**Kick-off: tracked bomb disposal robot**

Police bomb squads still send a technician on foot to look at a suspect object. They need a tracked robot with an arm that goes in first, moves the object or disrupts it, and comes back. Our customer equips the national squads and will take about 40 robots a year. This is a premium product: reliability and repair in the squad's own workshop come before price.

**Getting there**
- Pass a 750 mm opening, and stand no higher than 700 mm when folded.
- Weigh 55 kg, for a two-person lift from a van.
- Drive at 0.9 m/s or more.
- Climb 35° stairs with 180 mm risers, and still turn on the spot on a landing.

**Working**
- Hold 5 kg at 1.1 m from the arm's root, and work all round without moving the tracks.
- Grip objects up to 140 mm wide, and keep hold of them if power fails.
- Carry the squads' disruptor. It has a 38 mm mounting diameter and a collar that passes on up to 1,000 N of recoil. The operator needs a sighting view along it.
- Offer a two-wire firing line that no single electrical fault can make live.
- Let the operator work by video alone, through the existing console's 2.4 GHz IP link.

**Staying in service**
- Run for three hours at an average of 180 W.
- Change batteries without tools while the robot stands on its tracks.
- Work outdoors in rain, mud and grit.
- One emergency stop must remove power from every drive, and no raised load may fall when it does.
- A failed drive motor must be replaceable in the squad's workshop, without taking the hull's walls apart.

Processes and suppliers are open. Please come back with a layout, a load check for every axis, and an honest list of what falls short.

## Design

**What the brief does to the loads**

I size the drives for 68 kg: my present mass estimate of 63 kg, plus 5 kg in the jaws.
- A 35° stair asks for 68 × 9.81 × sin 35° = 383 N of pull, before rolling losses.
- Its step edges lie 180 / sin 35° = 314 mm apart, so bridging two gaps takes 628 mm of track.
- The disruptor's 1,000 N is the largest outside force on the arm.

**Stairs without a long hull**

1. **Short main tracks with four flippers.** The main axles are 517.5 mm apart and the tracks 440 mm between centres. That ratio of 1.2 turns easily on a landing. With their lower runs flat on the ground, the flippers stretch the support to 517.5 + 2 × 220.8 × cos 11.2° = 951 mm. One fixed track of that length would have a ratio of 2.2 and would scrub badly in a turn.

2. **One cross shaft per flipper pair.** Four separate drives would allow each flipper its own angle, but stairs need them in pairs. A 20 mm shaft passes through the hollow track hubs, so two motors do the work of four. Half the robot's weight on the tips asks for 334 N × 0.221 m = 74 N m; a pair is rated 90.

3. **Positive belts with open sprockets.** Moulded lugs drive 64 mm wide rubber belts on polyester cords. The main sprockets' rims are open, so the lugs push grit out. Five acetal wheels a side carry the lower run, and a jack screw lifts a roller under the upper run to tension it.

**An arm that folds beside itself**

4. **Turret at the nose.** It stands 265 mm ahead of the middle, so that much reach isn't lost over the deck. The price is stability. At full reach ahead, the loaded arm puts about 139 N m on the front axle, against about 48 kg × 9.81 × 0.259 m = 122 N m from the hull. The front flippers must therefore lie flat ahead first.

5. **Links side by side.** Links of 700 and 280 mm and 275 mm to the grip give 1,255 mm. Folding in one plane would make them collide. Side by side, the elbow turns 340° and both axes lie 294 mm high when folded.

6. **Motors along the links.** The shoulder motor with brake is 118 mm long, but the upper arm is only 84 mm wide at its root. So the shoulder, elbow and wrist pitch motors lie along their links and drive hollow strain wave reducers through 15:45 bevel gears. Cables pass through the middle.

**Torque, axis by axis**

- **Tracks:** 17 N m × 52/42 = 21 N m each. Two give 2 × 21 / 0.0859 = 489 N, against 383.
- **Shoulder:** the payload takes 5 × 9.81 × 1.255 = 62 N m; with the arm I estimate 139, still to be tested. The rating is 140. The motor and gears give 0.45 × 3 × 160 = 216 before losses.
- **Elbow:** the payload takes 27 N m, and the wrist and gripper, 3.4 kg centred less than 0.4 m out, at most 13. The rating is 49 and the reducer's mean limit 64.
- **Wrist pitch:** 13.5 N m from the payload, of 16 rated; the motors behind the axis roughly balance the gripper.
- **Roll:** 8 N m holds 5 kg up to 163 mm off its axis.
- **Jaws:** an estimated 2.8 kN of screw pull gives each jaw 1,400 × 17.5 × cos 20° / 130 = 177 N; 5 kg on rubber with a friction of 0.5 needs 49.
- **Turret:** 40 N m rated, 90 peak. Its bearing takes 450 N m of tilt.
- **Camera tilt and pan:** 1.5 N m each; a 1.3 kg head at 96 mm would ask 1.2.

**A grip that needs no power**

7. **Lead screw and parallel fingers.** An M8 screw pulls a bronze nut 12 mm. Two drag links swing 130 mm parallelogram links through 40°, opening the jaws 160 mm. A geared jaw with a brake could also hold, but the screw's 3.2° lead locks by itself. It runs through the hollow roll shaft, so no wire crosses the endless roll axis.

**Recoil and the firing line**

8. **Disruptor ring on the elbow.** On the gripper, the recoil would reach the smallest joints. In the ring it acts 126 mm from the elbow's axis: 126 N m, or 145 at the bore's upper edge, against 0.3 × 480 = 144 N m from the brake. A thumb screw above the bore clamps the tube, and a camera sits below it.

9. **A level that no other wire carries.** The firing line stays shorted until an arming key, the vehicle controller and the firing board agree. The arming wire runs at −11 V, the only negative supply, so a short to another supply can't arm it.

**Hull, power and wiring**

10. **Plates, not a welded tub.** Two 12 mm side plates hold the axle bearings and motors in register. Four dowels take the arm's moment from the fore deck into them.

11. **Battery through the left side.** The 250 × 116 × 70 mm pack slides out between the belt's runs behind a hatch with two captive thumb screws. A hatch in the belly would mean lifting the robot.

12. **One bus up the arm.** Eleven cores carry power, CAN, Ethernet, arming and enable signals through a turret slip ring. The enable wires fall with the stop relays, which shuts the motor bridges and sets the brakes.

**Making 40 a year**

- **Mill** hull plates, arm links and housings from 6061-T6; use 7075-T6 for the shoulder bracket. Casting tools wouldn't pay. Deep hollows get rounded corners for the cutter.
- **Turn** hubs, drums, axles and tubes, the hubs and axles from 7075-T6.
- **Laser-cut** flipper plates, flat covers and gaskets; bend the 5052 belly, tray and straps with a 4 mm inside radius.
- **Hob and case-harden** ten spur gears per robot in 16MnCr5.
- **Press-mould** the belts round their cords. They need a tool, as the lugs and cleats are our own shape; the cord bands are bought.
- **Buy** motors, bearings, seals, encoders, cameras, radio and battery. The hollow reducers are made to order round stock gear sets.

**Assembly and repair**

1. Fit hubs, seals and gears to the side plates, then the flipper drives to the left plate.
2. Add the right plate, nose, tail, belly with boards, and fore deck with turret drive. Ream and dowel the fore deck.
3. Lower in the track drives and lay the harnesses.
4. Fit the column and shoulder bracket, and slide the deck in from behind.
5. Fit belts with their sprockets, rollers and flippers.
6. Add the arm joint by joint, threading its cables, then the camera head and covers. Battery last.

With the deck off, three screws release a track drive and two a flipper motor.

**Check against the brief**

- **750 mm opening:** met, 648 mm over the flippers' screw heads.
- **700 mm folded height:** met, 606 mm at the antenna.
- **55 kg:** missed. I estimate 63 kg. So 8 kg must come out before release. The hull plates, sprockets and cross shafts weigh only about 15 kg together by the model's volumes, so the arm, flippers and gears must get lighter too, and the strength of every part that is thinned has to be worked out again.
- **0.9 m/s:** met, 1.08 m/s.
- **35° stairs:** length met, 951 mm against 628; pull met, as the drives' peak of 2 × 45 / 0.0859 = 1,048 N also covers rolling losses; grip and balance to be tested.
- **Turning on a landing:** to be tested.
- **5 kg at 1.1 m:** not shown, as 139 − 8 = 131 N m of the shoulder's 140 rests on an estimated arm. It must be weighed, and lightened if that leaves no reserve. The front flippers must be down ahead. The payload takes 54 N m there, 8 less than at 1,255 mm, where the shoulder has almost no reserve and speeds up on its peak rating. Its reducer is rated only 87 N m for 10,000 hours, so both reaches are for short spells. A 5 kg disruptor in the ring would add up to 5 × 9.81 × 0.7 = 34 N m, and 139 − 8 + 34 = 165 is above the shoulder's 140, so with one fitted the load must be drawn in.
- **Work all round:** met on level ground, with the front flippers flat. The tipping edge then lies at least 0.276 m out at mid-length, which gives 60 × 9.81 × 0.276 = 162 N m against 139. Without them the robot, once 8 kg lighter, would have only 60 × 9.81 × 0.252 = 148 N m about a track's outer edge to hold the loaded arm's 139. Across a 35° slope the turret would need 139 × sin 35° = 80 N m, above its continuous rating and its brake's 0.15 × 480 = 72, so the arm must be drawn in first.
- **140 mm grip, held without power:** opening met at 160 mm; holding under vibration to be tested. The pads are small, so 5 kg must be gripped near its middle.
- **1,000 N recoil:** missed as a general rating. At best it suits the folded arm, and even there a collar that bears only on the bore's upper edge puts 145 N m on the elbow, against 144 from its brake. With the upper arm upright the shoulder would see up to 845 N m, against 432 from its brake. Firing folded is to be tested. Before that the elbow needs a stronger brake, sized with its reducer for the recoil's shock. A steady 1,000 N at the folded bore's height of 0.42 m would also tip the robot back: 420 N m against 63 × 9.81 × 0.475 = 294 with the rear flippers flat. The buyer must tell us how long the recoil lasts, so that the jump can be worked out. The vehicle controller refuses to arm unless the turret points ahead and the forearm lies folded along the upper arm, which also bars firing anything else with the arm out. The shoulder can still lift both to aim at an object on the ground, as the recoil then passes its axis no further off; that too is to be tested.
- **Disruptor fit and sight:** sight met, by a camera below the 38 mm bore; fit to be tested. A loaded disruptor could slide forwards out of a plain ring, so an M5 thumb screw with a nylon tip clamps it from above. Turned with 0.5 N m beyond the drag of its locking patch, it presses with about 500 N and holds 2 × 0.15 × 500 = 150 N by friction, where a 5 kg tool pointing straight down pulls with 49; whether it still holds after a shot is to be tested. With 1,000 N on the bore's upper edge, the ring's window above the camera sees 60 N m on a section modulus of 1,220 mm³. That is 49 MPa, of about 240 that the alloy bears.
- **Firing line and emergency stop:** provided for in the circuits; fault tests to come. Raised loads then hang on the brakes: 432 N m at the shoulder against 139, 144 at the elbow against 40, and 45 at the wrist against 13.5. Those for tracks, roll, flippers and camera tilt still need a stated torque: at least 17 N m a side to hold the robot on a 35° stair, then 8, 74 and 1.2 N m.
- **Video and console link:** three cameras and a 2.4 GHz radio fitted; link to be tested.
- **Three hours:** met, 25.2 × 28 / 180 = 3.9 h from a full pack when new. Three hours take 540 / 706 = 77% of it, so aged and cold packs have to be tested.
- **Battery change:** met, no tools, on its tracks; the controller must park the flippers clear of the hatch.
- **Rain, mud and grit:** lip seals, gaskets and a vent fitted; to be tested.
- **Motor replacement:** met for the tracks; to be tested for the flippers, whose motors have little room to draw out inside the hull.
- **Cost:** not costed.

Some limits remain for the controller: over level ground it stops the shoulder at 175°, before the antenna meets the floor. It also keeps the arm off the hull, the open jaws off the arm, and front and rear flippers from pointing inward together. So that a forgotten step can't tip the robot or let the arm swing downhill, it reckons with the slope, the flippers' angles, 5 kg in the jaws and, with the arming key turned, 5 kg more for a disruptor in the ring. It blocks any move that would tip the robot or ask more of the turret or shoulder than their motors and brakes can hold. The model that follows has neither the 8 kg taken out nor the elbow's stronger brake and the reducer to match, and can't be released without them.

design.py (build123d, millimetres) builds the pieces and their assembly, and ends with product, the parts list, where each made piece names the folder of its shop programs. Part 1 of 5:

FILE: design.py
"""Tracked bomb disposal robot: two main tracks, four flippers, a five-axis arm with a gripper, and a pan and tilt camera."""
import math
from contextlib import contextmanager
from typing import NamedTuple

from build123d import *


UP, DOWN, RIGHT, LEFT, BACK, FRONT = (0, 0, 1), (0, 0, -1), (1, 0, 0), (-1, 0, 0), (0, 1, 0), (0, -1, 0)
BOTH = (-1, 1)
CUT = Mode.SUBTRACT
PITCH = {2.5: 0.45, 3: 0.5, 4: 0.7, 5: 0.8, 6: 1, 8: 1.25, 12: 1.5}  # ISO 261; M12 is fine
CLEARANCE = {2.5: 2.9, 3: 3.4, 4: 4.5, 5: 5.5, 6: 6.6}  # ISO 273, medium
SUNK_HEAD = 2.24  # ISO 10642: head diameter over thread diameter
LEAD_IN, PRESS, SLIP, DOWEL_PRESS, DOWEL_SLIP, WASHER = 0.5, 0.02, 0.02, 3.98, 4.05, 1
FOAM, GASKET, SEAL_LAND = 1.5, 1, 1.5  # a gasket's free and fitted thickness, and the width of its rebate
CABLE_HOLE, CABLE_BUSH = 8.1, 4.5
PANEL_SEAL, PANEL_SEAL_FITTED = 1, 0.8  # flat rubber rings under the posts, sockets and switches


def frame(origin, z=UP, x=None):
    return Plane(origin, x_dir=x, z_dir=z).location


def polar(radius, angle):
    return radius * math.cos(math.radians(angle)), radius * math.sin(math.radians(angle))


def spots(normal, points):
    return [frame(point, normal) for point in points]


def circle_of(count, diameter, z, normal=UP, start=0):
    return spots(normal, [(*polar(diameter / 2, start + 360 * k / count), z) for k in range(count)])


def corners_of(x, y, z, normal=UP):
    return spots(normal, [(i * x, j * y, z) for i in BOTH for j in BOTH])


class Screws(NamedTuple):
    """A pattern of equal screws. Each place lies on the work and looks away from it; grip is the length that passes the work freely."""
    head: str
    m: float
    length: float
    grip: float
    places: list
    washer: str = ""

    @property
    def lift(self):
        return WASHER if self.washer else 0

    def at(self, *frames):
        return self._replace(places=[f * p for f in frames for p in self.places])

    def seen_from(self, piece_frame):
        return self.at(piece_frame.inverse())


# ---------------------------------------------------------------- Pose
TURRET_ANGLE, WRIST_ANGLE, ROLL_ANGLE, TILT_ANGLE = -3.7, 8, -7, 10
FLIPPER_ANGLE = {-1: 153, 1: 18}  # front and rear pair, from the tail's direction
FLIPPER_BELT_PHASE = -3  # brings the lugs of both pairs into the sprockets' grooves

# ---------------------------------------------------------------- Tracks and flippers
LUG_PITCH, LUG_R, GROOVE_R, LUG_STAGGER = 22.5, 4.2, 4.6, 0.25  # the two rows of lugs stand half a pitch apart
GUIDE_LUG, GUIDE_LUG_TIP, RIM_BORE = 9, 3.6, 155  # the main belts' lugs are tall, and reach through the sprocket's rim
SPROCKET_TEETH, TIP_TEETH, MAIN_LUGS, FLIPPER_LUGS = 24, 12, 70, 38  # a cleat stands on every second lug
SPROCKET_R, TIP_R = (teeth * LUG_PITCH / math.tau for teeth in (SPROCKET_TEETH, TIP_TEETH))
AXLE_Y, AXLE_Z = (MAIN_LUGS - SPROCKET_TEETH) * LUG_PITCH / 4, 95
FLIPPER_LENGTH = 220.8
BELT_WIDTH, BELT_INSIDE, BELT_OUTSIDE, BELT_CHANNEL = 64, 2, 2.5, 8.8
CLEAT_TOP, CLEAT_FOOT, CLEAT_TIP = AXLE_Z - SPROCKET_R, 7, 5
MAIN_X, FLIPPER_X = 220, 289
WHEEL_WIDTH, GUIDE_WIDTH, WEB = 48, 8, 4
PLATE, PLATE_GAP = 5, 50
FLIPPER_SPACERS = [(104, 38), (104, -38), (160, 0)]
SKID_GAP, SKID_SPAN, SPACER_D = 0.5, (62, 195), 14
FLIPPER_WINDOWS, TIP_SPIGOT, TIP_WASHER, TIP_TRAVEL = 10, 8, 1.6, (-4, 2)
# A snail cam at each end of a tip axle lies with one of its notches on a screw's head. A notch further on stretches the belt by 1
CAM, CAM_R, CAM_STEP, CAM_TURN, CAM_NOTCH, CAM_STOP_D = 2, 13, 0.5, 25, 1.2, 7
CAM_STOP_X = FLIPPER_LENGTH - CAM_R - CAM_STOP_D / 2
ROLLER_D, ROLLER_WIDTH, ROLLER_BEARING, BEAM, BEAM_TOP, LUG_LIFT = 52, 60, 20, 8, 75, GUIDE_LUG + 0.6
ROAD_WHEEL_Z, TENSIONER_Z = (AXLE_Z + s * (SPROCKET_R - BELT_INSIDE - ROLLER_D / 2) for s in BOTH)
# The belts have polyester cords, which stretch by 1 % under 1.5 kN: a stone of 8 mm under a main belt adds 0.4 kN to its tension.
# A main belt is made up to 3 short of its path, and a roller that lifts its upper run takes up as much as 4.4 more.
ROAD_WHEEL_Y, TENSIONER_Y, TAKE_UP, JACK_NUT_Z, JACK_Z, SLIDE_SCREW_AT = range(-160, 161, 80), 120, 30, 63, 85, (17, 127)
CORDS, CORD_WIDTH, WINDING_NOSE = 0.8, 58, 1

# ---------------------------------------------------------------- Hull
HULL_X, INNER_X, EDGE_X, BAY_FLOOR = 171, 159, 164.5, 3.5
END_Y, CREASE_Y, TAIL_Y, NOSE_Y, CHEEK_Y, NOSE_FLAT = 316, -230, 324, -336, -326, 39
FLOOR_Z, CHIN_Z, RIM_Z, DECK_Z, BROW_Z, FORE_Z = 53, 78, 171, 175, 164, 153
BELLY, BEND_R, DECK = 3, 4, 3
KNEE_Y = END_Y - (CHIN_Z - FLOOR_Z)
TURRET_Y, EYE_Z = -265, 123
FORE_DECK_DOWELS = [(y, FORE_Z + 7) for y in (-300, -224)]  # they take the arm's pitching moment into the side plates
LAMP_X, LAMP_Z, LAMP_D, LAMP_LENGTH, PANE = 97, 119, 18, 8, 3
LAMP_OUTLINE = [(-28, -5), (-4, -20), (54, 16), (8, 20)]
CHEEK_ANGLE = math.degrees(math.atan2(CHEEK_Y - NOSE_Y, HULL_X - NOSE_FLAT))
VENT_AT, STOP_AT = (141, -284, 165), (147, 281, DECK_Z)
KEY_SWITCH_AT, ARMING_KEY_AT, CHARGE_AT = (112, TAIL_Y, 142), (138, TAIL_Y, 142), (112, TAIL_Y, 112)
HANDLE_X, HANDLE_Y, HANDLE_HALF = 135, 34, 149
RAIL_X, RAIL_Y, RAIL_LENGTH, RAIL_PITCH, RAIL_SLOT, RAIL_HEIGHT = 74, -28, 400, 25, 12, 15
RAIL_PROFILE = [(8, 0), (8, 6), (12, 10), (12, 12), (9, 15), (-9, 15), (-12, 12), (-12, 10), (-8, 6), (-8, 0)]
CARRIER_Y, CARRIER_X, CLAMP_Y, STUD_Z = -178, 86, 40, 6
# The pack slides out to the left, between the runs of the main belt
BATTERY_Y, BATTERY_Z, BATTERY, BATTERY_R, BATTERY_PLAY = -65, 86, (250, 116, 70), 5, 0.5
BATTERY_GRIP, BATTERY_GRIP_RISE, BATTERY_PAD, PACK_SOCKET = (104, 12), 26, 2, (-138, -32, 22)
HATCH, HATCH_OPENING, HATCH_SCREW_X, FERRULE_D, FERRULE = (160, 88, 5), [side + 2 for side in BATTERY[1:]], 71, 8, 9
HATCH_LAND, HATCH_FOAM, HATCH_GASKET = 4, 3, 2  # the rebate's width, and the gasket's free and fitted thickness
TRAY, TRAY_WIDTH, TRAY_MOUTH, TRAY_LIP, STRAP_X, STRAP = 3, 72, -154, 20, 68, 2
STRAP_FOOT_Y, MEMBER, MEMBER_HEIGHT = 72, 8, BATTERY_Z - TRAY - FLOOR_Z
MAIN_BOARD, DRIVER_BOARD, FIRING_BOARD, BOARD, STANDOFF, STANDOFF_D = (176, 124), (72, 52), (104, 24), 1.6, 10, 4.2
MAIN_HOLES = [(x, y) for x in (-83, 0, 83) for y in (-57, 57)]
DRIVER_HOLES = [(x, y) for x in (-32, 32) for y in (-22, 22)]
COMPUTER_HOLES = [(x, y) for x in (-52, 52) for y in (-28, 28)]
SWITCH_HOLES, FIRING_HOLES = [(x, y) for x in (-26, 26) for y in (-13, 13)], [(-48, -7), (36, -7.5)]
SHAFT_ENCODER_X, POST_HEIGHT = 70, 20


# ---------------------------------------------------------------- The nets of each plug, from pin 1 on
def plug(nets):
    return [None if net == "-" else net for net in nets.split()]


BUS_PLUG = plug("+24A +24A +12V CANH ARM ETH_P GND GND - CANL PERMIT ETH_N")
NOSE_PLUG = plug("CAM_P +24N CANH +3V3 CLK +12D +12L +12R TRAVEL CAM_N GND CANL GND DATA_N GND LAMP LAMP -")
TAIL_PLUG = plug("+24T CANH +3V3 CLK TRAVEL +12K KEY CHARGE RETURN STOP GND CANL GND DATA_T GND STOP ON GND GND ARM_KEY")
TRACK_PLUGS = {side: plug(f"{rail} {rail} CANH TRAVEL GND GND CANL -") for side, rail in zip(BOTH, ("+24L", "+24R"))}
COMPUTER_PLUG = plug("CAM_N +12P CANH ETH_N CAM_P GND CANL ETH_P")
MOTOR_PLUG = plug("U BRAKE - V +24S NTC W +3V3 HALL_U HALL_V HALL_W GND - -")
ENCODER_PLUG = plug("+3V3 GND CLK DATA")
SPUR_PLUG = plug("+12S GND CANH CANL GND +24S")
HEAD_PLUG = plug("+12C GND CANH CANL GND +24S ZOOM_P ZOOM_N")
WRIST_PLUG, FIRE_PLUG = plug("+24W +24J +24F CANH GND GND GND CANL"), plug("POST_P POST_N")
MAIN_SOCKETS = {"J1": (-73.5, -32), "J2": (27, 18), "J3": (27, -17), "J4": (74, -19.5), "J5": (53.5, 40), "J6": (49.5, -44), "J7": (-66, -52)}
TRACK_FUSES = [(5, 13.8), (5, -21.2)]
DRIVER_SOCKETS = {"J1": (-30, 1.5), "J2": (30, 1.5), "J3": (0, 20.3), "J4": (-19, -22), "J5": (6, -22)}
FIRING_SOCKETS = {"J1": (-13.4, 5.5), "J2": (30, 5.5), "J3": (-34, 5.5)}


# ---------------------------------------------------------------- Axles and their drives: z runs outward from the robot's middle
class Gears(NamedTuple):
    module: float
    wheel: int
    pinion: int

    @property
    def centres(self):
        return self.module * (self.wheel + self.pinion) / 2


class Bell(NamedTuple):
    """A gear motor's seat, about the motor's axis, with the axle toward -x."""
    gears: Gears
    face: float
    outside: float
    inside: float
    screw_angle: float
    dowel_depth: float


TRACK_GEARS, FLIPPER_GEARS, ROLL_GEARS, BEVEL_GEARS = Gears(1.5, 52, 42), Gears(2, 33, 17), Gears(1, 45, 21), Gears(1, 45, 15)
BACKLASH = 0.08
TRACK_BELL, FLIPPER_BELL, BELL_BASE = Bell(TRACK_GEARS, 123, 88, 69, 110, 9), Bell(FLIPPER_GEARS, 66, 62, 42, 102, 6), 8
TRACK_MOTOR_ANGLE, FLIPPER_MOTOR_ANGLE = 165, {-1: 0, 1: 60}  # where the motors lie round their axles
TRACK_MOTOR, FLIPPER_MOTOR, GEAR_MOTOR_PILOT, GEAR_MOTOR_SHAFT = (68, 120), (62, 130), 20, 14
GEAR_MOTOR_CIRCLE = 46  # of the screws in the gearboxes' faces
SHAFT_D, SHAFT_END, BUSH_D, SHAFT_KEY, SHAFT_SQUARE, SQUARE_PLAY = 20, FLIPPER_X + PLATE_GAP / 2, 23, 6, 16, 0.06
GEAR_KEY, HUB_KEY = (106, 40), (143, 16)  # middle and length
HUB_START, HUB_END, HUB_D, HUB_NOSE = 128, FLIPPER_X + WEB / 2, 40, 32
HUB_BEARINGS, HUB_GEAR_START, HOUSING_PILOT = (153, 194), 133, 60
FLIPPER_HUB_START, HUB_SEAL, ROLL_SEAL, WEAR_SLEEVE = HUB_END + 2, 42, 28, 0.3
HUB_BUSH, SHAFT_SEAL_D, SHAFT_SEAL_Z = 20, 26, HUB_END - 4  # wrapped bushes ISO 3547
OUTER_BUSH_Z, INNER_PLATE_FACE = SHAFT_SEAL_Z - 1 - HUB_BUSH, FLIPPER_X - PLATE_GAP / 2
DRUM_D, DRUM_BEARING_D, DRUM_BEARING_WIDTH, DRUM_BEARING_LIP, DRUM_GROOVE = 65, 85, 10, 80, 62  # ball bearings 6813, circlips DIN 471
DRUM_CLIP_Z = INNER_PLATE_FACE + DRUM_BEARING_WIDTH
FLIPPER_GEAR_SPAN, FLIPPER_PINION_SPAN, TRACK_PINION_SPAN = (86, 112), (84.3, 113.7), (133, 150)
BELL_FOOT, BELL_FLOOR, BRIDGE_Z, FLANGE_SPIGOT, FLANGE_EARS = 72, 84, 114, GEAR_MOTOR_CIRCLE + 12, [polar(37, s * 115) for s in BOTH]
JOURNAL_D, NEEDLE_D, NEEDLE_WIDTH = 22, 28, 10  # needle bearings HK2210
NEEDLE_SEAT = NEEDLE_D - PRESS  # R6, as drawn cups want it in light alloy


# ---------------------------------------------------------------- Arm: x runs along a link toward the tail, y up, z along the joints' axes
class Reducer(NamedTuple):
    """A hollow strain wave unit, whose flange is the circular spline of a standard gear set. Its output face lies on z = 0, and its motor toward +x"""
    name: str
    size: int
    flange: float
    thick: float
    circle: float
    count: int
    body: float
    seat: float
    output: float
    output_circle: float
    output_m: float
    output_count: int
    pinned: bool = False

    @property
    def back(self):
        return self.seat - REDUCER_FLANGE

    @property
    def land(self):
        return self.back + self.thick

    @property
    def cup(self):
        return round(2.54 * self.size, 1)

    @property
    def apex(self):
        return self.seat - MOTOR_HEIGHT

    @property
    def dowels(self):
        return [(s * self.output_circle / 2, 0) for s in BOTH if self.pinned]


FLAT_25 = Reducer("Turret reducer", 25, 85, 8, 77, 16, 71, -48, 54, 40, 5, 8)  # long, for two tapered roller bearings 32908 back to back
SIZE_25 = Reducer("Size 25 reducer", 25, 85, 13, 77, 16, 71, -36, 54, 40, 5, 8, pinned=True)
SIZE_20 = Reducer("Size 20 reducer", 20, 70, 11, 64, 16, 58, -30, 45, 34, 4, 8, pinned=True)  # takes the recoil of a tool in the ring bracket
SIZE_17 = Reducer("Size 17 reducer", 17, 62, 8, 56, 8, 50, -19, 38, 28, 4, 6)
REDUCER_FLANGE, OUTPUT_WALL, MOTOR_HEIGHT, MOTOR_FACE, MOUNT = 8, 6, 20.5, 50, 8
MOUNT_DOWELS, MOUNT_DOWEL_SLIP, WHEEL_SPIGOT = [(MOTOR_FACE - MOUNT / 2, s * 17) for s in BOTH], 3.05, 17  # these locate the bevel gears
LARGE_MOTOR, MEDIUM_MOTOR, SMALL_MOTOR, MOTOR_PILOT = (48, 92, 26), (40, 56, 22), (30, 70, 22), 14  # diameter, length, brake's length
TUBE_D, TUBE_SEAT, TUBE_BORE, TUBE_PAST, READER_R, READER_RISE = 14, 13, 10, 13, 26.7, 9
TURRET_MOTOR_ANGLE = 20
COLUMN_D, COLUMN_BORE, COLUMN_FOOT, COLUMN_TOP, SPIGOT_Z = 77, 63, 166, 253, 233
TURRET_OUTPUT_Z, SHOULDER_Z = FORE_Z - FLAT_25.seat, 294
TURRET_TUBE = (TURRET_OUTPUT_Z + FLAT_25.back - TUBE_PAST, 228)
BRACKET_R, BRACKET_BASE, UPRIGHT_X, WEDGE_HALF, WEDGE_TOP, WEDGE_FOOT = 42, 266, -30, 33, 330, 34
UPPER_ARM, FOREARM = 700, 280
SHOULDER_R, ELBOW_R, WRIST_R, WALL, ROOM_R, BOSS_R = 46, 40, 37, 2.5, 8.5, 4.5
ARM_OUTSIDE, ARM_SEAM, ARM_INSIDE, ARM_ROOT, ARM_STEP, ARM_BLEND = -135, -116, -69, -51, 210, 6
SHOULDER_OUTPUT, ELBOW_OUTPUT, WRIST_OUTPUT = -50, -60, -10
FOREARM_LEFT, FOREARM_SEAM, FOREARM_RIGHT, FOREARM_HEEL, FOREARM_HATCH = -68, -65.5, -22, 42, -32
ARM_BOARDS, FOREARM_BOARD, BOARD_BOSS = {"shoulder": 258, "radio": 351, "elbow": 444}, -100, 5.2
FOREARM_BOSS_X, EYE_THREAD = (-87, -151, -215, -255), 6
EYE_X, EYE_BOSS = FOREARM_BOSS_X[::2], 0.6  # these bosses stand further in, so that the eye bolts' holes stay blind
EYE_BOLTS = [(x, WRIST_R, -32) for x in EYE_X]
ANTENNA_X, ANTENNA_LEAN, ANTENNA_BLOCK, ANTENNA_FOOT, ANTENNA_LENGTH, ANTENNA_D = 410, 15, 28, 46, 275, 18
WRIST_LEFT, WRIST_EAR, WRIST_FLOOR, WRIST_SEAM, WRIST_NOSE, WRIST_NECK, WRIST_TAIL = -18, 2, -15.5, 63.5, -24, 25, 213
WRIST_TONGUE, ROLL_Z, ROLL_MOTOR_ANGLE, BULKHEAD_X, WRIST_MOTOR = 27.5, 34, -109, (56, 64), (32, 105)
ROLL_MOTOR_AT = tuple(a + b for a, b in zip((0, ROLL_Z), polar(ROLL_GEARS.centres, ROLL_MOTOR_ANGLE)))
PINION_BEARING, PINION_BEARING_Z, PINION_CUP_D = (15, 32, 9), 14, 35.5  # ball bearing 6002, and its place from the roll motor's face
PINION_JOURNAL = (PINION_BEARING[0] + PRESS / 2, PINION_BEARING_Z - 1, PINION_BEARING_Z + PINION_BEARING[2])  # k5
TERMINALS, TAIL_SOCKET = [(95, WRIST_R, -6), (95, WRIST_R, 13)], (190, WRIST_R, 38)
MAST_OUTLINE = [(-56, -30), (40, -30), (95, 0), (250, 0), (250, 56), (35, 56), (-20, 30), (-56, 30)]
MAST_SEAM, MAST_RIGHT, TILT_AT, PAN_Z = 14, 52, (222, 28), 90
MAST_FLOOR, MAST_STEP, TILT_BARREL = FOREARM_RIGHT + WALL, 176, (50, 8)
HEAD_WALL, PAN_D, PAN_BOTTOM, PAN_TOP = 4, 68, -20, 56
ACTUATOR_D, TILT_LENGTH, PAN_LENGTH, ACTUATOR_HUB, ACTUATOR_RISE = 40, 42, 30, 24, 6
CAMERA_HALF, CAMERA_FRONT, CAMERA_REAR, CAMERA_FLOOR, CAMERA_SEAT, CAMERA_TOP, LENS_Z = 37, -70, 62, 57, 68, 135, 96
HEAD_LAMP_Y, HEAD_LAMP_Z, LID, SIDE_COVER = -58, 13, 3, (96, 58, 2)
RING_WIDTH, RING_HEIGHT, RING_DEPTH, RING_BORE, RING_Y, SIGHT_Y = 46, 114, 26, 38, 89, 33
RING_FOOT, RING_HEEL, RING_TOE = 8, -RING_DEPTH - 16, 18  # the screws in the toe hold it down against a tool's recoil

# ---------------------------------------------------------------- Gripper: y runs from the wrist's axis toward the finger tips
ROLL_BEARINGS, ROLL_SHAFT_END, ROLL_GEAR_SPAN, ROLL_KEY, ROLL_PILOT = (-14, 27), -43, (-39, -30), (-27, 16), 42
PALM_START, PALM_WINDOW, PALM_END, PALM_SPIGOT = 48, 63, 122, 22
THRUST_D, THRUST_SINK, THRUST_WIDTH, LEAD_THREAD = 16, 4, 5, (PALM_WINDOW - 2, PALM_END + 6)  # a thrust ball bearing F8-16M takes the grip's pull
ROLL_NOSE, NOSE_BUSH_D, NOSE_BUSH, NOSE_FLANGE, SCREW_SEAL = PALM_WINDOW - 1, 12, 12, 2, 3  # the lead screw's outer bush, and the seal behind it
SCREW_SEAL_Z = ROLL_NOSE - NOSE_BUSH - 0.5 - SCREW_SEAL
OUTER_PIVOT, INNER_PIVOT, LINK, LINK_WIDTH, LINK_ANGLE, LINK_SWING = (40, 56), (28, 101), 130, 14, 5.3, 40
CRANK, DRAG_LINK, PIVOT_D, DRAG_PIN_D = 17.5, 20, 6, 4
CORE_HALF, LINK_Z, LINK_PLATE, PALM_HALF, PALM_COVER = 9, 9.3, 5, 14.6, 4
TIP_START, TIP_END, TIP_HALF, PAD, PAD_LENGTH, GRIP_Y = 244, 296, 18, 3, 14, 275
LINK_REACH = polar(LINK, 90 - LINK_ANGLE)
CRANK_PIN = tuple(p + c for p, c in zip(INNER_PIVOT, polar(CRANK, 180 + LINK_SWING / 2)))
NUT_Y = CRANK_PIN[1] - DRAG_LINK
KNUCKLES = [(x + LINK_REACH[0], y + LINK_REACH[1]) for x, y in (OUTER_PIVOT, INNER_PIVOT)]

# ---------------------------------------------------------------- Frames
HULL = Location()
SIDEWAYS = Plane.YZ.location
TURRET = Pos(0, TURRET_Y, 0) * Rot(0, 0, TURRET_ANGLE)
SHOULDER = TURRET * Pos(0, 0, SHOULDER_Z) * SIDEWAYS
ELBOW = SHOULDER * Pos(UPPER_ARM, 0, 0)
WRIST = ELBOW * Pos(-FOREARM, 0, 0) * Rot(0, 0, WRIST_ANGLE)
ROLL_SEAT = frame((0, 0, ROLL_Z), LEFT, BACK)  # in the wrist
ROLL = WRIST * ROLL_SEAT * Rot(0, 0, ROLL_ANGLE)
PALM_SEAT = frame((0, 0, 0), RIGHT, BACK)  # on the roll shaft
GRIPPER = ROLL * PALM_SEAT
HEAD = ELBOW * Pos(*TILT_AT, PAN_Z) * Rot(0, 0, TILT_ANGLE) * SIDEWAYS.inverse()
TURRET_UNIT = Pos(0, TURRET_Y, TURRET_OUTPUT_Z) * Rot(0, 0, TURRET_MOTOR_ANGLE)  # in the hull
SHOULDER_UNIT = Pos(0, 0, SHOULDER_OUTPUT)  # in the upper arm
ELBOW_UNIT = Pos(UPPER_ARM, 0, ELBOW_OUTPUT) * Rot(0, 0, 180)  # in the upper arm
WRIST_UNIT = Pos(-FOREARM, 0, WRIST_OUTPUT)  # in the forearm
COLUMN_FLOOR = Pos(0, 0, TURRET_OUTPUT_Z + OUTPUT_WALL)
SLOPE = frame(((UPRIGHT_X + WEDGE_FOOT) / 2, 0, (WEDGE_TOP + BRACKET_BASE) / 2), (1, 0, 1), (1, 0, -1))
ANTENNA_SEAT = Pos(ANTENNA_X, 0, ARM_OUTSIDE) * Rot(0, 0, -ANTENNA_LEAN)
ANTENNA_TOP = frame((0, ANTENNA_FOOT, -ANTENNA_BLOCK / 2), BACK)
RING_SEAT = frame((-6, WRIST_R, (FOREARM_LEFT + FOREARM_RIGHT) / 2), LEFT, UP)
TILT_SEAT = Pos(*TILT_AT, MAST_RIGHT - HEAD_WALL)  # in the mast
TILT_IN_HEAD = SIDEWAYS * Pos(0, 0, MAST_RIGHT - HEAD_WALL - PAN_Z)
PAN_SEAT = Pos(0, 0, PAN_TOP - HEAD_WALL)
HEAD_PANE = frame((0, CAMERA_FRONT, LENS_Z), FRONT, RIGHT)
HEAD_LAMP = Pos(0, HEAD_LAMP_Y, CAMERA_TOP + LID)
HEAD_SIDE = frame((CAMERA_HALF, (CAMERA_FRONT + CAMERA_REAR) / 2, LENS_Z + 3), RIGHT, BACK)
NOSE_EYE = frame((0, NOSE_Y, EYE_Z), FRONT, RIGHT)
NOSE_DEPTH = -END_Y - NOSE_Y
LAMP_SEATS = {s: Pos(s * NOSE_FLAT, NOSE_Y, LAMP_Z) * Rot(0, 0, s * CHEEK_ANGLE) * frame((s * (LAMP_X - NOSE_FLAT), 0, 0), FRONT, RIGHT) for s in BOTH}
HANDLE_SEATS = [Pos(s * HANDLE_X, HANDLE_Y, DECK_Z) for s in BOTH]
RAIL_SEATS = [Pos(s * RAIL_X, RAIL_Y, DECK_Z) for s in BOTH]
CARRIER_SEAT = Pos(0, CARRIER_Y, DECK_Z + RAIL_HEIGHT)
CLAMP_SEATS = [Rot(0, 0, turn) * Pos(CARRIER_X, s * CLAMP_Y, 0) for turn in (0, 180) for s in BOTH]
MEMBER_SEATS = [Pos(s * STRAP_X, BATTERY_Y, FLOOR_Z) for s in BOTH]
PACK_SEAT = Pos(0, BATTERY_Y, BATTERY_Z)
TRAY_STOP = (BATTERY[0] + TRAY) / 2
TRAY_SEAT = PACK_SEAT * Pos((TRAY_STOP + TRAY_MOUTH) / 2, 0) * Rot(0, 0, -90)
HATCH_SEAT = frame((-HULL_X, BATTERY_Y, BATTERY_Z + BATTERY[2] / 2), LEFT, FRONT)
SLIDE_SEATS = {side: Pos(side * TENSIONER_Y, 0) for side in BOTH}  # on that side's flank, toward the tail
POST_SEATS = {end: Pos(SHAFT_ENCODER_X, end * AXLE_Y, FLOOR_Z) for end in BOTH}
BOARD_Z = FLOOR_Z - BELLY + STANDOFF
MAIN_SEAT, COMPUTER_SEAT, TURRET_DRIVER_SEAT = Pos(64, 81, BOARD_Z), Pos(-88, 96, BOARD_Z), Pos(112, -170, BOARD_Z) * Rot(0, 0, 180)
ARM_SEATS = {name: frame((x, 0, ARM_INSIDE - WALL - BOARD_BOSS), DOWN, RIGHT) for name, x in ARM_BOARDS.items()}
FOREARM_SEAT = frame((FOREARM_BOARD, 0, FOREARM_RIGHT - WALL - BOARD_BOSS), DOWN, LEFT)
SWITCH_SEAT, FIRING_SEAT = Pos(130, 30, MAST_FLOOR + BOARD_BOSS), Pos(154, 15, WRIST_FLOOR + BOARD_BOSS)  # in the mast, and in the wrist
WRIST_MOTOR_SEATS = {"roll": frame((BULKHEAD_X[1], *ROLL_MOTOR_AT), LEFT, BACK), "jaw": frame((BULKHEAD_X[1], 0, ROLL_Z), LEFT, BACK)}


def axle(side, end, angle=None):
    """On an axle, with z pointing outward on that side; x points along the angle, which counts up from the tail's direction."""
    return frame((0, end * AXLE_Y, AXLE_Z), (side, 0, 0), (0, *polar(1, angle or 0)))


def flank(side):
    """On one side of the hull, with x along it, y up from the floor and z outward."""
    return frame((0, 0, 0), (side, 0, 0), (0, side, 0))


def bell_seat(bell, side, end):
    return axle(side, end, TRACK_MOTOR_ANGLE if bell is TRACK_BELL else FLIPPER_MOTOR_ANGLE[end]) * Pos(bell.gears.centres, 0, 0)


def reader_seat(unit):
    return frame((0, 0, unit.back), DOWN, BACK)


def motor_seat(unit):
    return frame((MOTOR_FACE, 0, unit.apex), LEFT, UP)


def arm_half(x):
    return SHOULDER_R + (ELBOW_R - SHOULDER_R) * x / UPPER_ARM


# ---------------------------------------------------------------- Screw patterns
def side_screws(points):
    return Screws("Cap", 5, 20, HULL_X - INNER_X, [frame((s * HULL_X, y, z), (s, 0, 0)) for s in BOTH for y, z in points], "Bonded seal M5")


def board_screws(holes, length=6):
    return Screws("Button", 3, length, BOARD, spots(UP, [(x, y, BOARD) for x, y in holes]))


def bell_screws(bell):
    return Screws("Cap", 5, 20, HULL_X - INNER_X, spots(UP, [(*polar((bell.outside + bell.inside) / 4, a), HULL_X) for a in (-bell.screw_angle, 0, bell.screw_angle)]), "Bonded seal M5")


def bell_dowels(bell):
    return [polar((bell.outside + bell.inside) / 4, a) for a in (-51, 51)]


def gear_motor_screws(bell):
    return Screws("Sunk", 4, 16, BELL_BASE, circle_of(6, GEAR_MOTOR_CIRCLE, bell.face + BELL_BASE, start=30))


def flange_screws(unit):
    """Evenly spaced, but for one that would lie under the encoder's reader."""
    places = [at for at in circle_of(unit.count, unit.circle, unit.back, DOWN, 22.5) if math.dist((at.position.X, at.position.Y), (0, READER_R)) > 8]
    return Screws("Cap", 3, 20 if unit.thick > REDUCER_FLANGE else 14, unit.thick, places)


def output_screws(unit):
    return Screws("Cap", unit.output_m, 14, OUTPUT_WALL, circle_of(unit.output_count, unit.output_circle, OUTPUT_WALL, UP, 180 / unit.output_count))


def mount_screws(unit):
    return Screws("Cap", 4, 14, 9, spots(DOWN, [(MOTOR_FACE - MOUNT / 2, s * 24, unit.seat - 9) for s in BOTH]))


def wheel_screws(unit):
    return Screws("Cap", 2.5, 8, 3, circle_of(4, 21.5, unit.back - 4, DOWN, 45))


DECK_SCREWS = Screws("Sunk", 4, 12, DECK + GASKET, spots(UP, [(s * EDGE_X, -206 + 76 * k, DECK_Z) for s in BOTH for k in range(7)]
                                                             + [(s * x, CREASE_Y + 7, DECK_Z) for s in BOTH for x in (55, 138)]))
DECK_END_SCREWS = Screws("Button", 3, 10, DECK + GASKET, spots(UP, [(x, (END_Y + TAIL_Y) / 2, DECK_Z) for x in (-120, 0, 120)]))
BELLY_SCREWS = Screws("Button", 4, 10, BELLY, spots(DOWN, [(s * EDGE_X, y, FLOOR_Z - BELLY) for s in BOTH for y in (-180, -90, 0, 90, 180)])
                      + [frame((s * EDGE_X, e * (KNEE_Y + 14), FLOOR_Z + 14), (0, e, -1)) * Pos(0, 0, BELLY) for e in BOTH for s in BOTH])
FORE_DECK_SCREWS = side_screws([(y, FORE_Z + 6) for y in (-289, -264, -238)])
NOSE_SCREWS = side_screws([(6 - END_Y, z) for z in (102, 140)])
TAIL_SCREWS = Screws("Sunk", 4, 16, TAIL_Y - END_Y, spots(BACK, [(s * EDGE_X, TAIL_Y, z) for s in BOTH for z in (100, 160)]))
MEMBER_SCREWS = Screws("Button", 4, 10, BELLY, spots(DOWN, [(0, k * STRAP_FOOT_Y, -BELLY) for k in (-1, 0, 1)]), "Bonded seal M4")
HATCH_SCREWS = Screws("Thumb", 5, 12, HATCH[2], spots(UP, [(s * HATCH_SCREW_X, 0, HATCH[2]) for s in BOTH]))
TRAY_SCREWS = Screws("Sunk", 4, 12, TRAY, spots(UP, [(0, s * 28, MEMBER_HEIGHT + TRAY) for s in BOTH]))
STRAP_SCREWS = Screws("Button", 4, 10, STRAP, spots(UP, [(0, s * STRAP_FOOT_Y, MEMBER_HEIGHT + STRAP) for s in BOTH]))
POST_SCREWS = Screws("Button", 4, 10, BELLY, spots(DOWN, [(0, s * 5, -BELLY) for s in BOTH]), "Bonded seal M4")
SHAFT_READER_SCREWS = Screws("Button", 3, 10, 4.5, spots(UP, [(0, s * 12, POST_HEIGHT + 4.5) for s in BOTH]))
NOSE_PANE_SCREWS = Screws("Button", 3, 8, PANE, corners_of(18, 18, PANE))
HOOD_SCREWS = Screws("Button", 3, 8, 3, spots(UP, [(s * 31.5, 19.5, 3) for s in BOTH]))
CAMERA_BAR_SCREWS = Screws("Cap", 3, 20, 15, spots(UP, [(s * 51, 0, 15 - NOSE_DEPTH) for s in BOTH]), "Bonded seal M3")
LENS_SCREW_AT = (25, 9)
LENS_SCREWS = Screws("Button", 3, 8, PANE, [LAMP_SEATS[s] * Pos(s * LENS_SCREW_AT[0], LENS_SCREW_AT[1], 0) for s in BOTH])
HANDLE_SCREWS = Screws("Button", 5, 16, 6 + DECK, spots(UP, [(0, s * (HANDLE_HALF - 12), 6) for s in BOTH]))
RAIL_SCREWS = Screws("Button", 4, 10, DECK, spots(DOWN, [(0, k * RAIL_PITCH, -DECK) for k in (-6.5, -2.5, 2.5, 6.5)]), "Bonded seal M4")
CLAMP_STUD = Screws("Stud", 5, 42, 32, [frame((32, 0, STUD_Z), RIGHT)])
# Their tips stand in the rails' cross slots, against opposite walls.
RAIL_KEY_SCREWS = Screws("Button", 5, 16, 0, corners_of(RAIL_X, RAIL_PITCH + RAIL_SLOT / 2 - 2.7, 12.8))
BEAM_SCREWS = Screws("Button", 5, 16, BEAM, spots(UP, [(s * x, FLOOR_Z + 8, HULL_X + BEAM) for s in BOTH for x in (50, 138)]), "Washer M5")
SLIDE_SCREWS = Screws("Button", 5, 16, BEAM, spots(UP, [(s * SLIDE_SCREW_AT[0], SLIDE_SCREW_AT[1], HULL_X + BEAM) for s in BOTH]), "Washer M5")
JACK_SCREW = Screws("Set", 5, 50, 50 - JACK_Z + JACK_NUT_Z, [frame((0, JACK_Z - 50, HULL_X + BEAM / 2), FRONT)])
STUB_SCREW = Screws("Sunk", 6, 20, BEAM, [frame((0, 0, HULL_X), DOWN)])
STUB_END = MAIN_X + ROLLER_BEARING + 6.2
ROLLER_SCREW = Screws("Button", 5, 10, 0, [Pos(0, 0, STUB_END)], "Large washer M5")
BRIDGE_SCREWS = Screws("Sunk", 4, 16, 10, [Rot(0, 0, s * 70) * frame((FLIPPER_BELL.outside / 2, 0, BRIDGE_Z + NEEDLE_WIDTH / 2), RIGHT) for s in BOTH])
MOTOR_FLANGE_SCREWS = Screws("Cap", 5, 14, BELL_FOOT - FLIPPER_BELL.face, spots(DOWN, [(x, y, FLIPPER_BELL.face) for x, y in FLANGE_EARS]))
HOUSING_SCREWS = Screws("Cap", 4, 14, 7, circle_of(4, 70, HULL_X + 7))
SPROCKET_SCREWS = Screws("Cap", 5, 80, FLIPPER_X - MAIN_X + WEB, circle_of(6, 53, HUB_END))
FLIPPER_HUB_SCREWS = Screws("Sunk", 5, 12, PLATE, circle_of(6, 46, SHAFT_END + PLATE, start=30))
SHAFT_END_SCREW = Screws("Sunk", 6, 16, PLATE, [Pos(0, 0, SHAFT_END + PLATE)])
SPACER_SCREWS = Screws("Button", 5, 16, PLATE, [frame((0, 0, s * (PLATE_GAP / 2 + PLATE)), (0, 0, s)) for s in BOTH])
TIP_SCREWS = Screws("Button", 5, 16, CAM + 0.2, [frame((0, 0, s * (PLATE_GAP / 2 + PLATE + CAM)), (0, 0, s), RIGHT) for s in BOTH])
CAM_STOP_SCREWS = Screws("Cap", 4, 5, 0, SPACER_SCREWS.places).at(Pos(CAM_STOP_X, 0))
DRUM_BEARING_SCREWS = Screws("Button", 4, 10, PLATE, circle_of(FLIPPER_WINDOWS // 2, 95, INNER_PLATE_FACE - PLATE, DOWN, 180 / FLIPPER_WINDOWS))
MOTOR_SCREWS = Screws("Cap", 3, 14, MOUNT, circle_of(4, 22, MOUNT, start=45))
READER_SCREWS = Screws("Cap", 2.5, 16, TUBE_PAST, spots(UP, [(READER_R, s * 4, TUBE_PAST) for s in BOTH]))
COLUMN_SCREWS = Screws("Sunk", 5, 16, (COLUMN_D - COLUMN_BORE) / 2, [Rot(0, 0, 30 + 60 * k) * frame((COLUMN_D / 2, 0, COLUMN_TOP - 10), RIGHT) for k in range(6)])
SLIP_RING_SCREWS = Screws("Button", 3, 8, 2.5, circle_of(3, 35, SPIGOT_Z - 2.5, DOWN, 60))
SLOPE_SCREWS = Screws("Button", 3, 8, 2, spots(UP, [(x, s * 29.5, 2) for s in BOTH for x in (-33, 0, 33)]))
ARM_BOSSES = [(x, s * (arm_half(x) - 5)) for s in BOTH for x in range(72, UPPER_ARM, 93)]
ARM_COVER_SCREWS = Screws("Cap", 3, 20, 15, spots(DOWN, [(x, y, ARM_SEAM - 15) for x, y in ARM_BOSSES]))
# These stop the threads by which cable clips and fittings go on the arm, the mast and the pan housing.
ARM_ROOT_SCREWS = Screws("Button", 3, 5, 0, [Rot(0, 0, a) * frame((SHOULDER_R, 0, ARM_ROOT - 6), RIGHT) for a in (105, 185)]
                         + [frame((x, arm_half(x), ARM_ROOT - 6), BACK) for x in (110, 190)])
ARM_SIDE_SCREWS = Screws("Button", 3, 5, 0, spots(UP, [(x, s * 22, ARM_INSIDE) for s in BOTH for x in (240, 304)]))
MAST_TOP_SCREW = Screws("Button", 3, 5, 0, [frame((200, MAST_OUTLINE[4][1], 33), BACK)])
PAN_SIDE_SCREWS = Screws("Button", 3, 5, 0, [Rot(0, 0, -45) * frame((PAN_D / 2, 0, z), RIGHT) for z in (4, 27)])
FOREARM_BOSSES = [(x, s * (WRIST_R - 5)) for s in BOTH for x in FOREARM_BOSS_X]
FOREARM_COVER_SCREWS = Screws("Sunk", 3, 8, WALL, spots(DOWN, [(x, y, FOREARM_LEFT) for x, y in FOREARM_BOSSES]))
WRIST_BOSSES = [(x, s * (WRIST_R - 5)) for s in BOTH for x in (112, 166)]
WRIST_COVER_SCREWS = Screws("Sunk", 3, 8, WALL, spots(UP, [(x, y, WRIST_SEAM + WALL) for x, y in WRIST_BOSSES + [(-18, s * 22) for s in BOTH]]))
BULKHEAD_SCREWS = Screws("Sunk", 3, 8, WALL, [frame((sum(BULKHEAD_X) / 2, s * WRIST_R, z), (0, s, 0)) for s in BOTH for z in (28, 52)])
WRIST_MOTOR_SCREWS = Screws("Cap", 3, 14, 8, circle_of(4, 25, 8, start=45))
ROLL_HOUSING_SCREWS = Screws("Sunk", 3, 12, 7, circle_of(4, 53, 31, start=45))
PALM_SCREWS = Screws("Sunk", 5, 12, PALM_HALF + PALM_COVER - PALM_SPIGOT / 2, [frame((0, 55.5, s * (PALM_HALF + PALM_COVER)), (0, 0, s)) for s in BOTH])
PIVOT_SCREWS = Screws("Button", 4, 6, 0, [frame((0, 0, s * PALM_HALF), (0, 0, s)) for s in BOTH])
COVER_PIVOT_SCREWS = Screws("Button", 4, 10, PALM_COVER, [frame((0, 0, s * (PALM_HALF + PALM_COVER)), (0, 0, s)) for s in BOTH])
ANTENNA_SCREWS = Screws("Button", 4, 10, WALL, spots(UP, [(s * 7, -19, WALL) for s in BOTH]))
RING_SCREWS = Screws("Button", 5, 16, RING_FOOT, spots(BACK, [(s * 13, RING_FOOT, z) for s in BOTH for z in (RING_HEEL + 7, RING_TOE - 7)]))
RING_CLAMP = Screws("Thumb", 5, RING_HEIGHT - RING_Y - RING_BORE / 2, 0, spots(BACK, [(0, RING_HEIGHT, -RING_DEPTH / 2)]))  # keeps a tool from sliding out forwards
BEZEL_SCREWS = Screws("Button", 3, 8, 3, circle_of(4, 32, 3))
MAST_FOOT_SCREWS = Screws("Button", 4, 10, WALL, corners_of(22, 19, MAST_FLOOR))
MAST_BOSSES = [(-51, 0), (0, -25), (62, 51), (116, 5), (184, 51), (184, 5)]
MAST_SCREWS = Screws("Cap", 3, 20, 15, spots(UP, [(x, y, MAST_SEAM + 15) for x, y in MAST_BOSSES]))
ACTUATOR_SCREWS = Screws("Sunk", 3, 8, HEAD_WALL, circle_of(4, 34, HEAD_WALL, start=45))
ACTUATOR_HUB_SCREWS = Screws("Cap", 2.5, 8, HEAD_WALL, circle_of(4, 17, ACTUATOR_RISE + HEAD_WALL, start=45))
PAN_CAP_SCREWS = Screws("Cap", 2.5, 8, LID, circle_of(3, 63, PAN_BOTTOM - LID, DOWN, 60))
ZOOM_FEET = [(s * 17, y) for s in BOTH for y in (-46, 36)]
ZOOM_SCREWS = Screws("Sunk", 4, 16, CAMERA_SEAT - CAMERA_FLOOR, spots(DOWN, [(x, y, CAMERA_FLOOR) for x, y in ZOOM_FEET]))
LID_SCREWS = Screws("Button", 3, 8, LID, spots(UP, [(s * (CAMERA_HALF - 4), y, CAMERA_TOP + LID) for s in BOTH for y in (CAMERA_FRONT + 5, CAMERA_REAR - 3.5)]))
HEAD_PANE_SCREWS = Screws("Button", 3, 8, PANE, corners_of(25.5, 25.5, PANE))
SIDE_COVER_SCREWS = Screws("Button", 3, 5, SIDE_COVER[2], spots(UP, [(k * (SIDE_COVER[0] / 2 - 5), s * (SIDE_COVER[1] / 2 - 4), SIDE_COVER[2]) for s in BOTH for k in (-1, 0, 1)]))
HEAD_LAMP_SCREWS = Screws("Button", 3, 6, 3, spots(UP, [(s * 20, 11, 3) for s in BOTH]))
PINION_SET_SCREW = Screws("Set", 3, 4, 0, [frame((0, 6.5, 16), BACK)])  # on a joint motor's flat


# ================================================================ Features that many pieces share
def block(x, y, z, radius=0, mode=Mode.ADD, on=HULL):
    """A block between the given limits; radius rounds the corners that run along z."""
    with BuildSketch(Plane(on * Pos(sum(x) / 2, sum(y) / 2, min(z)))) as plan:
        if radius:
            RectangleRounded(abs(x[1] - x[0]), abs(y[1] - y[0]), radius)
        else:
            Rectangle(abs(x[1] - x[0]), abs(y[1] - y[0]))
    extrude(plan.sketch, amount=abs(z[1] - z[0]), mode=mode)


def about(half, middle=0):
    return middle - half, middle + half


def layer(sketch, z0, z1, mode=Mode.ADD, on=HULL):
    extrude(on * Pos(0, 0, min(z0, z1)) * sketch, amount=abs(z1 - z0), dir=Plane(on).z_dir, mode=mode)


def boss(d, z0, z1, points=((0, 0),), on=HULL, mode=Mode.ADD):
    with Locations(*[on * Pos(x, y, (z0 + z1) / 2) for x, y in points]):
        Cylinder(d / 2, abs(z1 - z0), mode=mode)


def bore(d, z0, z1, points=((0, 0),), on=HULL):
    boss(d, z0, z1, points, on, CUT)


def seat_bore(d, mouth, floor, points=((0, 0),), on=HULL):
    """A fitting bore with a lead-in at its mouth."""
    bore(d, mouth, floor, points, on)
    with Locations(*[on * frame((x, y, mouth), UP if floor > mouth else DOWN, RIGHT) for x, y in points]):
        Cone(d / 2 + LEAD_IN, d / 2, LEAD_IN, align=(Align.CENTER, Align.CENTER, Align.MIN), mode=CUT)


def pass_holes(*patterns, counterbore=0, beyond=0):
    below = (Align.CENTER, Align.CENTER, Align.MAX)
    for screws in patterns:
        hole, head = CLEARANCE[screws.m] / 2, SUNK_HEAD * screws.m / 2
        with Locations(*screws.places):
            Cylinder(hole, screws.grip + beyond, align=below, mode=CUT)
            if screws.head == "Sunk":
                Cone(hole, head, head - hole, align=below, mode=CUT)
            if counterbore:
                Cylinder(screws.m + (screws.lift or 0.25), counterbore, align=(Align.CENTER, Align.CENTER, Align.MIN), mode=CUT)


def thread_depth(screws):
    return screws.length - screws.grip - screws.lift + 1.6 * PITCH[screws.m]

def tapped_holes(*patterns, through=0):
    """Threads with the tap drill's run-out under them, or right through a wall of the given thickness."""
    below = (Align.CENTER, Align.CENTER, Align.MAX)
    for screws in patterns:
        with Locations(*[place * Pos(0, 0, -screws.grip) for place in screws.places]):
            Cylinder(screws.m / 2, through or thread_depth(screws), align=below, mode=CUT)
            if not through:
                Cylinder((screws.m - PITCH[screws.m]) / 2, thread_depth(screws) + 1.6 * PITCH[screws.m], align=below, mode=CUT)


def turned(outside, inside=(), edge=LEAD_IN):
    """Revolves steps of (diameter, from, to) about z, with a lead-in on each outer corner that has room for one."""
    inside = inside or [(0, outside[0][1], outside[-1][2])]
    corners = [Vector(d / 2, z) for d, *ends in outside for z in ends] + [Vector(d / 2, z) for d, *ends in inside for z in ends][::-1]
    points = []
    for before, here, after in zip(corners[-1:] + corners, corners, corners[1:] + corners[:1]):
        a, b = before - here, after - here
        if edge and here.X and b.cross(a).Z > 0 and min(a.length, b.length) > 2 * edge + 0.3:
            points += [here + a.normalized() * edge, here + b.normalized() * edge]
        else:
            points.append(here)
    with BuildSketch(Plane.XZ) as section:
        Polygon(*points, align=None)
    revolve(section.sketch, Axis.Z)


def ring_groove(d, z0, z1):
    with BuildSketch(Plane.XZ) as section:
        with Locations((d / 2, z0)):
            Rectangle(4, z1 - z0, align=Align.MIN)
    revolve(section.sketch, Axis.Z, mode=CUT)


def key_seat(d, middle):
    """The floor of a DIN 6885 keyway on the +x side of a shaft along z."""
    return frame((d / 2 - 3.5, 0, middle), RIGHT, UP)


def shaft_keyway(d, middle, length, turn=0):
    layer(slot(length, SHAFT_KEY), 0, SHAFT_KEY, CUT, Rot(0, 0, turn) * key_seat(d, middle))


def hub_keyway(d, z0, z1, width=SHAFT_KEY):
    block((0, keyway_top(d, width)), about(width / 2), (z0, z1), mode=CUT)


def keyway_top(d, width=SHAFT_KEY):
    return d / 2 + width / 2 - 0.2


def slot(length, width):
    with BuildSketch() as plan:
        SlotOverall(length, width)
    return plan.sketch


def outline(points, radius=0):
    """A polygon; a third number at a corner is its own radius."""
    turn = sum(a[0] * b[1] - a[1] * b[0] for a, b in zip(points, points[1:] + points[:1]))
    with BuildSketch() as plan:
        Polygon(*[p[:2] for p in (points if turn > 0 else points[::-1])], align=None)
        for x, y, *own in points:
            if r := (own or [radius])[0]:
                fillet(plan.vertices().sort_by_distance((x, y, 0))[0], r)
    return plan.sketch


def mirrored(points):
    """Closes the right half of an outline with its left half."""
    return points + [(-x, *rest) for x, *rest in reversed(points)]


def lever(r1, r2, length):
    """Two circles, the second at x = length, and the tangents between them."""
    angle = math.degrees(math.acos((r1 - r2) / length))
    (x1, y1), (x2, y2) = polar(r1, angle), polar(r2, angle)
    with BuildSketch() as plan:
        with BuildLine():
            ThreePointArc((x1, y1), (-r1, 0), (x1, -y1))
            Line((x1, -y1), (length + x2, -y2))
            ThreePointArc((length + x2, -y2), (length + r2, 0), (length + x2, y2))
            Line((length + x2, y2), (x1, y1))
        make_face()
    return plan.sketch


def wrapped(*circles):
    """The outline of a band laid anticlockwise round circles of (x, y, radius)."""
    normals = [math.degrees(math.atan2(y1 - y0, x1 - x0) - math.acos((r0 - r1) / math.hypot(x1 - x0, y1 - y0))) for (x0, y0, r0), (x1, y1, r1) in zip(circles, circles[1:] + circles[:1])]
    on = lambda k, angle: Vector(*circles[k][:2]) + polar(circles[k][2], angle)
    with BuildSketch() as plan:
        with BuildLine():
            for k, end in enumerate(normals):
                start = normals[k - 1]
                Line(on(k - 1, start), on(k, start))
                CenterArc(circles[k][:2], circles[k][2], start, (end - start) % 360)
        make_face()
    return plan.sketch


def room(inside, bosses):
    """The hollow of a link: its inner outline, less the screw bosses, which blend into the wall."""
    wall = inside.wire()
    with BuildSketch() as plan:
        add(inside)
        for x, y in bosses:
            outward = wall.closest_points((x, y, 0))[0] - Vector(x, y)
            with Locations(Pos(x, y) * Rot(0, 0, math.degrees(math.atan2(outward.Y, outward.X)))):
                Circle(BOSS_R, mode=CUT)
            fillet(plan.vertices().sort_by_distance((x, y, 0))[:2], ROOM_R)
    return plan.sketch


def grown(sketch, by):
    with BuildSketch() as plan:
        add(sketch)
        offset(amount=by)
    return plan.sketch


def seal_rebate(hollow, rim, inward, on=HULL):
    """The cover seats on the rim, and squeezes its gasket by a third in this step"""
    layer(grown(hollow, SEAL_LAND), rim, rim + inward * GASKET, CUT, on)


def cover_gasket(hollow, rim, inward):
    with BuildPart() as gasket:
        layer(grown(hollow, SEAL_LAND - 0.1), rim, rim + inward * FOAM)
        layer(grown(hollow, -2), rim, rim + inward * FOAM, CUT)
    return gasket.part


def bent_strip(middle_line, thickness):
    """The section of a bent sheet."""
    with BuildSketch() as section:
        with BuildLine():
            FilletPolyline(*middle_line, radius=BEND_R + thickness / 2)
        trace(line_width=thickness)
    return section.sketch


def half_tooth(module, teeth, radius):
    """Half the angle, in radians, that an involute tooth of 20 degrees spans at that radius."""
    pitch_r, pressure = module * teeth / 2, math.radians(20)
    roll = math.acos(min(1, pitch_r * math.cos(pressure) / radius))
    return (math.pi * module / 2 - BACKLASH) / (2 * pitch_r) + math.tan(pressure) - pressure - math.tan(roll) + roll


def spur_teeth(module, teeth, z0, z1):
    """Cuts the gaps into a blank, so that a tooth stands on +x."""
    pitch_r = module * teeth / 2
    root, beyond = pitch_r - 1.25 * module, pitch_r + 1.2 * module
    start = max(root, pitch_r * math.cos(math.radians(20)))
    point = lambda r: polar(r, 180 / teeth - math.degrees(half_tooth(module, teeth, r)))
    flank = [point(start + (beyond - start) * (k / 5) ** 1.5) for k in range(6)]
    with BuildSketch() as gap:
        with BuildLine():
            for s in BOTH:
                Spline(*[(x, s * y) for x, y in flank])
                if start > root:
                    Line(*[(x, s * y) for x, y in (point(root), flank[0])])
            for x, y in (point(root), flank[-1]):
                Line((x, -y), (x, y))
        make_face()
    with BuildSketch() as gaps:
        with PolarLocations(0, teeth, 180 / teeth):
            add(gap.sketch)
    layer(gaps.sketch, z0, z1, CUT)


def bevel_teeth(teeth, mate, addendum, back, first):
    """A straight bevel gear with its apex at the origin and its back at z = back; first is the angle of a tooth."""
    module, cone = BEVEL_GEARS.module, math.atan2(teeth, mate)
    slant, virtual = module * math.hypot(teeth, mate) / 2, teeth / math.cos(cone)
    toe = 1 - 7 / slant
    heel = lambda rise, side=0: Vector(slant * math.sin(cone) + rise * math.cos(cone), side, slant * math.cos(cone) - rise * math.sin(cone))
    root = heel(-1.3 * module)
    with BuildSketch(Plane.XZ) as section:
        Polygon((0, root.Z * toe), (root.X * toe, root.Z * toe), (root.X, root.Z), (root.X, back), (0, back), align=None)
    revolve(section.sketch, Axis.Z)
    radii = [module * (virtual / 2 + rise) for rise in (-1.6, -0.45, 0, 0.45, addendum)]
    flank = [polar(r, math.degrees(half_tooth(module, virtual, r))) for r in radii]
    points = [heel(x - module * virtual / 2, s * y) for s in BOTH for x, y in flank[::-s]]
    tooth = Solid.make_loft([Wire.make_polygon([p * size for p in points]) for size in (toe + 0.005, 0.995)], ruled=True)
    with PolarLocations(0, teeth, first):
        add(tooth)


def belt_station(r1, r2, length, run):
    """A place on the pitch line round two wheels, so far from the outermost point of the second; its x points outward."""
    wrap = math.acos((r1 - r2) / length)
    straight = length * math.sin(wrap)
    half = r2 * wrap + straight + r1 * (math.pi - wrap)
    run = (run + half) % (2 * half) - half
    side, run = math.copysign(1, run), abs(run)
    along = min(max((run - r2 * wrap) / straight, 0), 1)
    angle = math.degrees(min(run / r2, wrap) + max(run - r2 * wrap - straight, 0) / r1)
    x, y = polar(r2 + (r1 - r2) * along, side * angle)
    return Pos(x + length * (1 - along), y) * Rot(0, 0, side * angle)


def cord_band(r2, length):
    """The belt's tension member, on its pitch line and covered at both edges"""
    with BuildPart() as band:
        for s, mode in ((1, Mode.ADD), (-1, CUT)):
            layer(lever(SPROCKET_R + s * CORDS / 2, r2 + s * CORDS / 2, length), *about(CORD_WIDTH / 2), mode)
    return band.part


def track_belt(r2, length, lugs, phase, lug):
    stations = lambda shift: [belt_station(SPROCKET_R, r2, length, (k + shift) * LUG_PITCH + math.radians(phase) * SPROCKET_R) for k in range(lugs)]
    with BuildPart() as belt:
        with BuildSketch():
            add(lever(SPROCKET_R + BELT_OUTSIDE, r2 + BELT_OUTSIDE, length))
            with Locations(*stations(0)[::2]):
                Polygon((1, -CLEAT_FOOT / 2), (CLEAT_TOP, -CLEAT_TIP / 2), (CLEAT_TOP, CLEAT_TIP / 2), (1, CLEAT_FOOT / 2), align=None)
            add(lever(SPROCKET_R - BELT_INSIDE, r2 - BELT_INSIDE, length), mode=CUT)
            with Locations(*[at * Pos(-BELT_INSIDE, 0) for at in stations(0)]):  # the mould's noses, which hold the cords on the pitch line, leave these
                Rectangle(2 * BELT_INSIDE - CORDS + 0.04, WINDING_NOSE, mode=CUT)
        extrude(amount=BELT_WIDTH / 2, both=True)
        for s in BOTH:  # drive lugs, between three smooth lanes for the road wheels
            with BuildSketch() as row:
                with Locations(*[at * Pos(-BELT_INSIDE, 0) for at in stations(s * LUG_STAGGER)]):
                    add(lug)
            layer(row.sketch, s * BELT_CHANNEL / 2, s * WHEEL_WIDTH / 2)
        add(cord_band(r2, length), mode=CUT)
    return belt.part


def lug_grooves(radius, teeth):
    for s in BOTH:
        bore(2 * GROOVE_R, s * GUIDE_WIDTH / 2, s * WHEEL_WIDTH / 2, [polar(radius - BELT_INSIDE, 360 * (k + s * LUG_STAGGER) / teeth) for k in range(teeth)])


def plain_ring(outside, inside, z0, z1):
    with BuildPart() as ring:
        turned([(outside, z0, z1)], [(inside, z0, z1)], edge=0)
    return ring.part


def reducer_seat(unit, on, through=0):
    """The pilot, land and threads for a reducer, and the threads and dowel holes for its motor's mount."""
    if unit.land > unit.seat:
        bore(unit.flange + 0.4, unit.seat, unit.land, on=on)
    seat_bore(unit.body, unit.land, 0, on=on)
    bore(MOUNT_DOWEL_SLIP, unit.seat, unit.seat + 4.5, MOUNT_DOWELS, on)
    tapped_holes(flange_screws(unit).at(on), mount_screws(unit).at(on), through=through)


# ================================================================ Hull
def bells_on(side):
    return [(TRACK_BELL, 1)] + [(FLIPPER_BELL, end) for end in BOTH if side < 0]


def hatch_opening():
    with BuildSketch() as plan:
        RectangleRounded(*HATCH_OPENING, BATTERY_R + 1)
    return plan.sketch
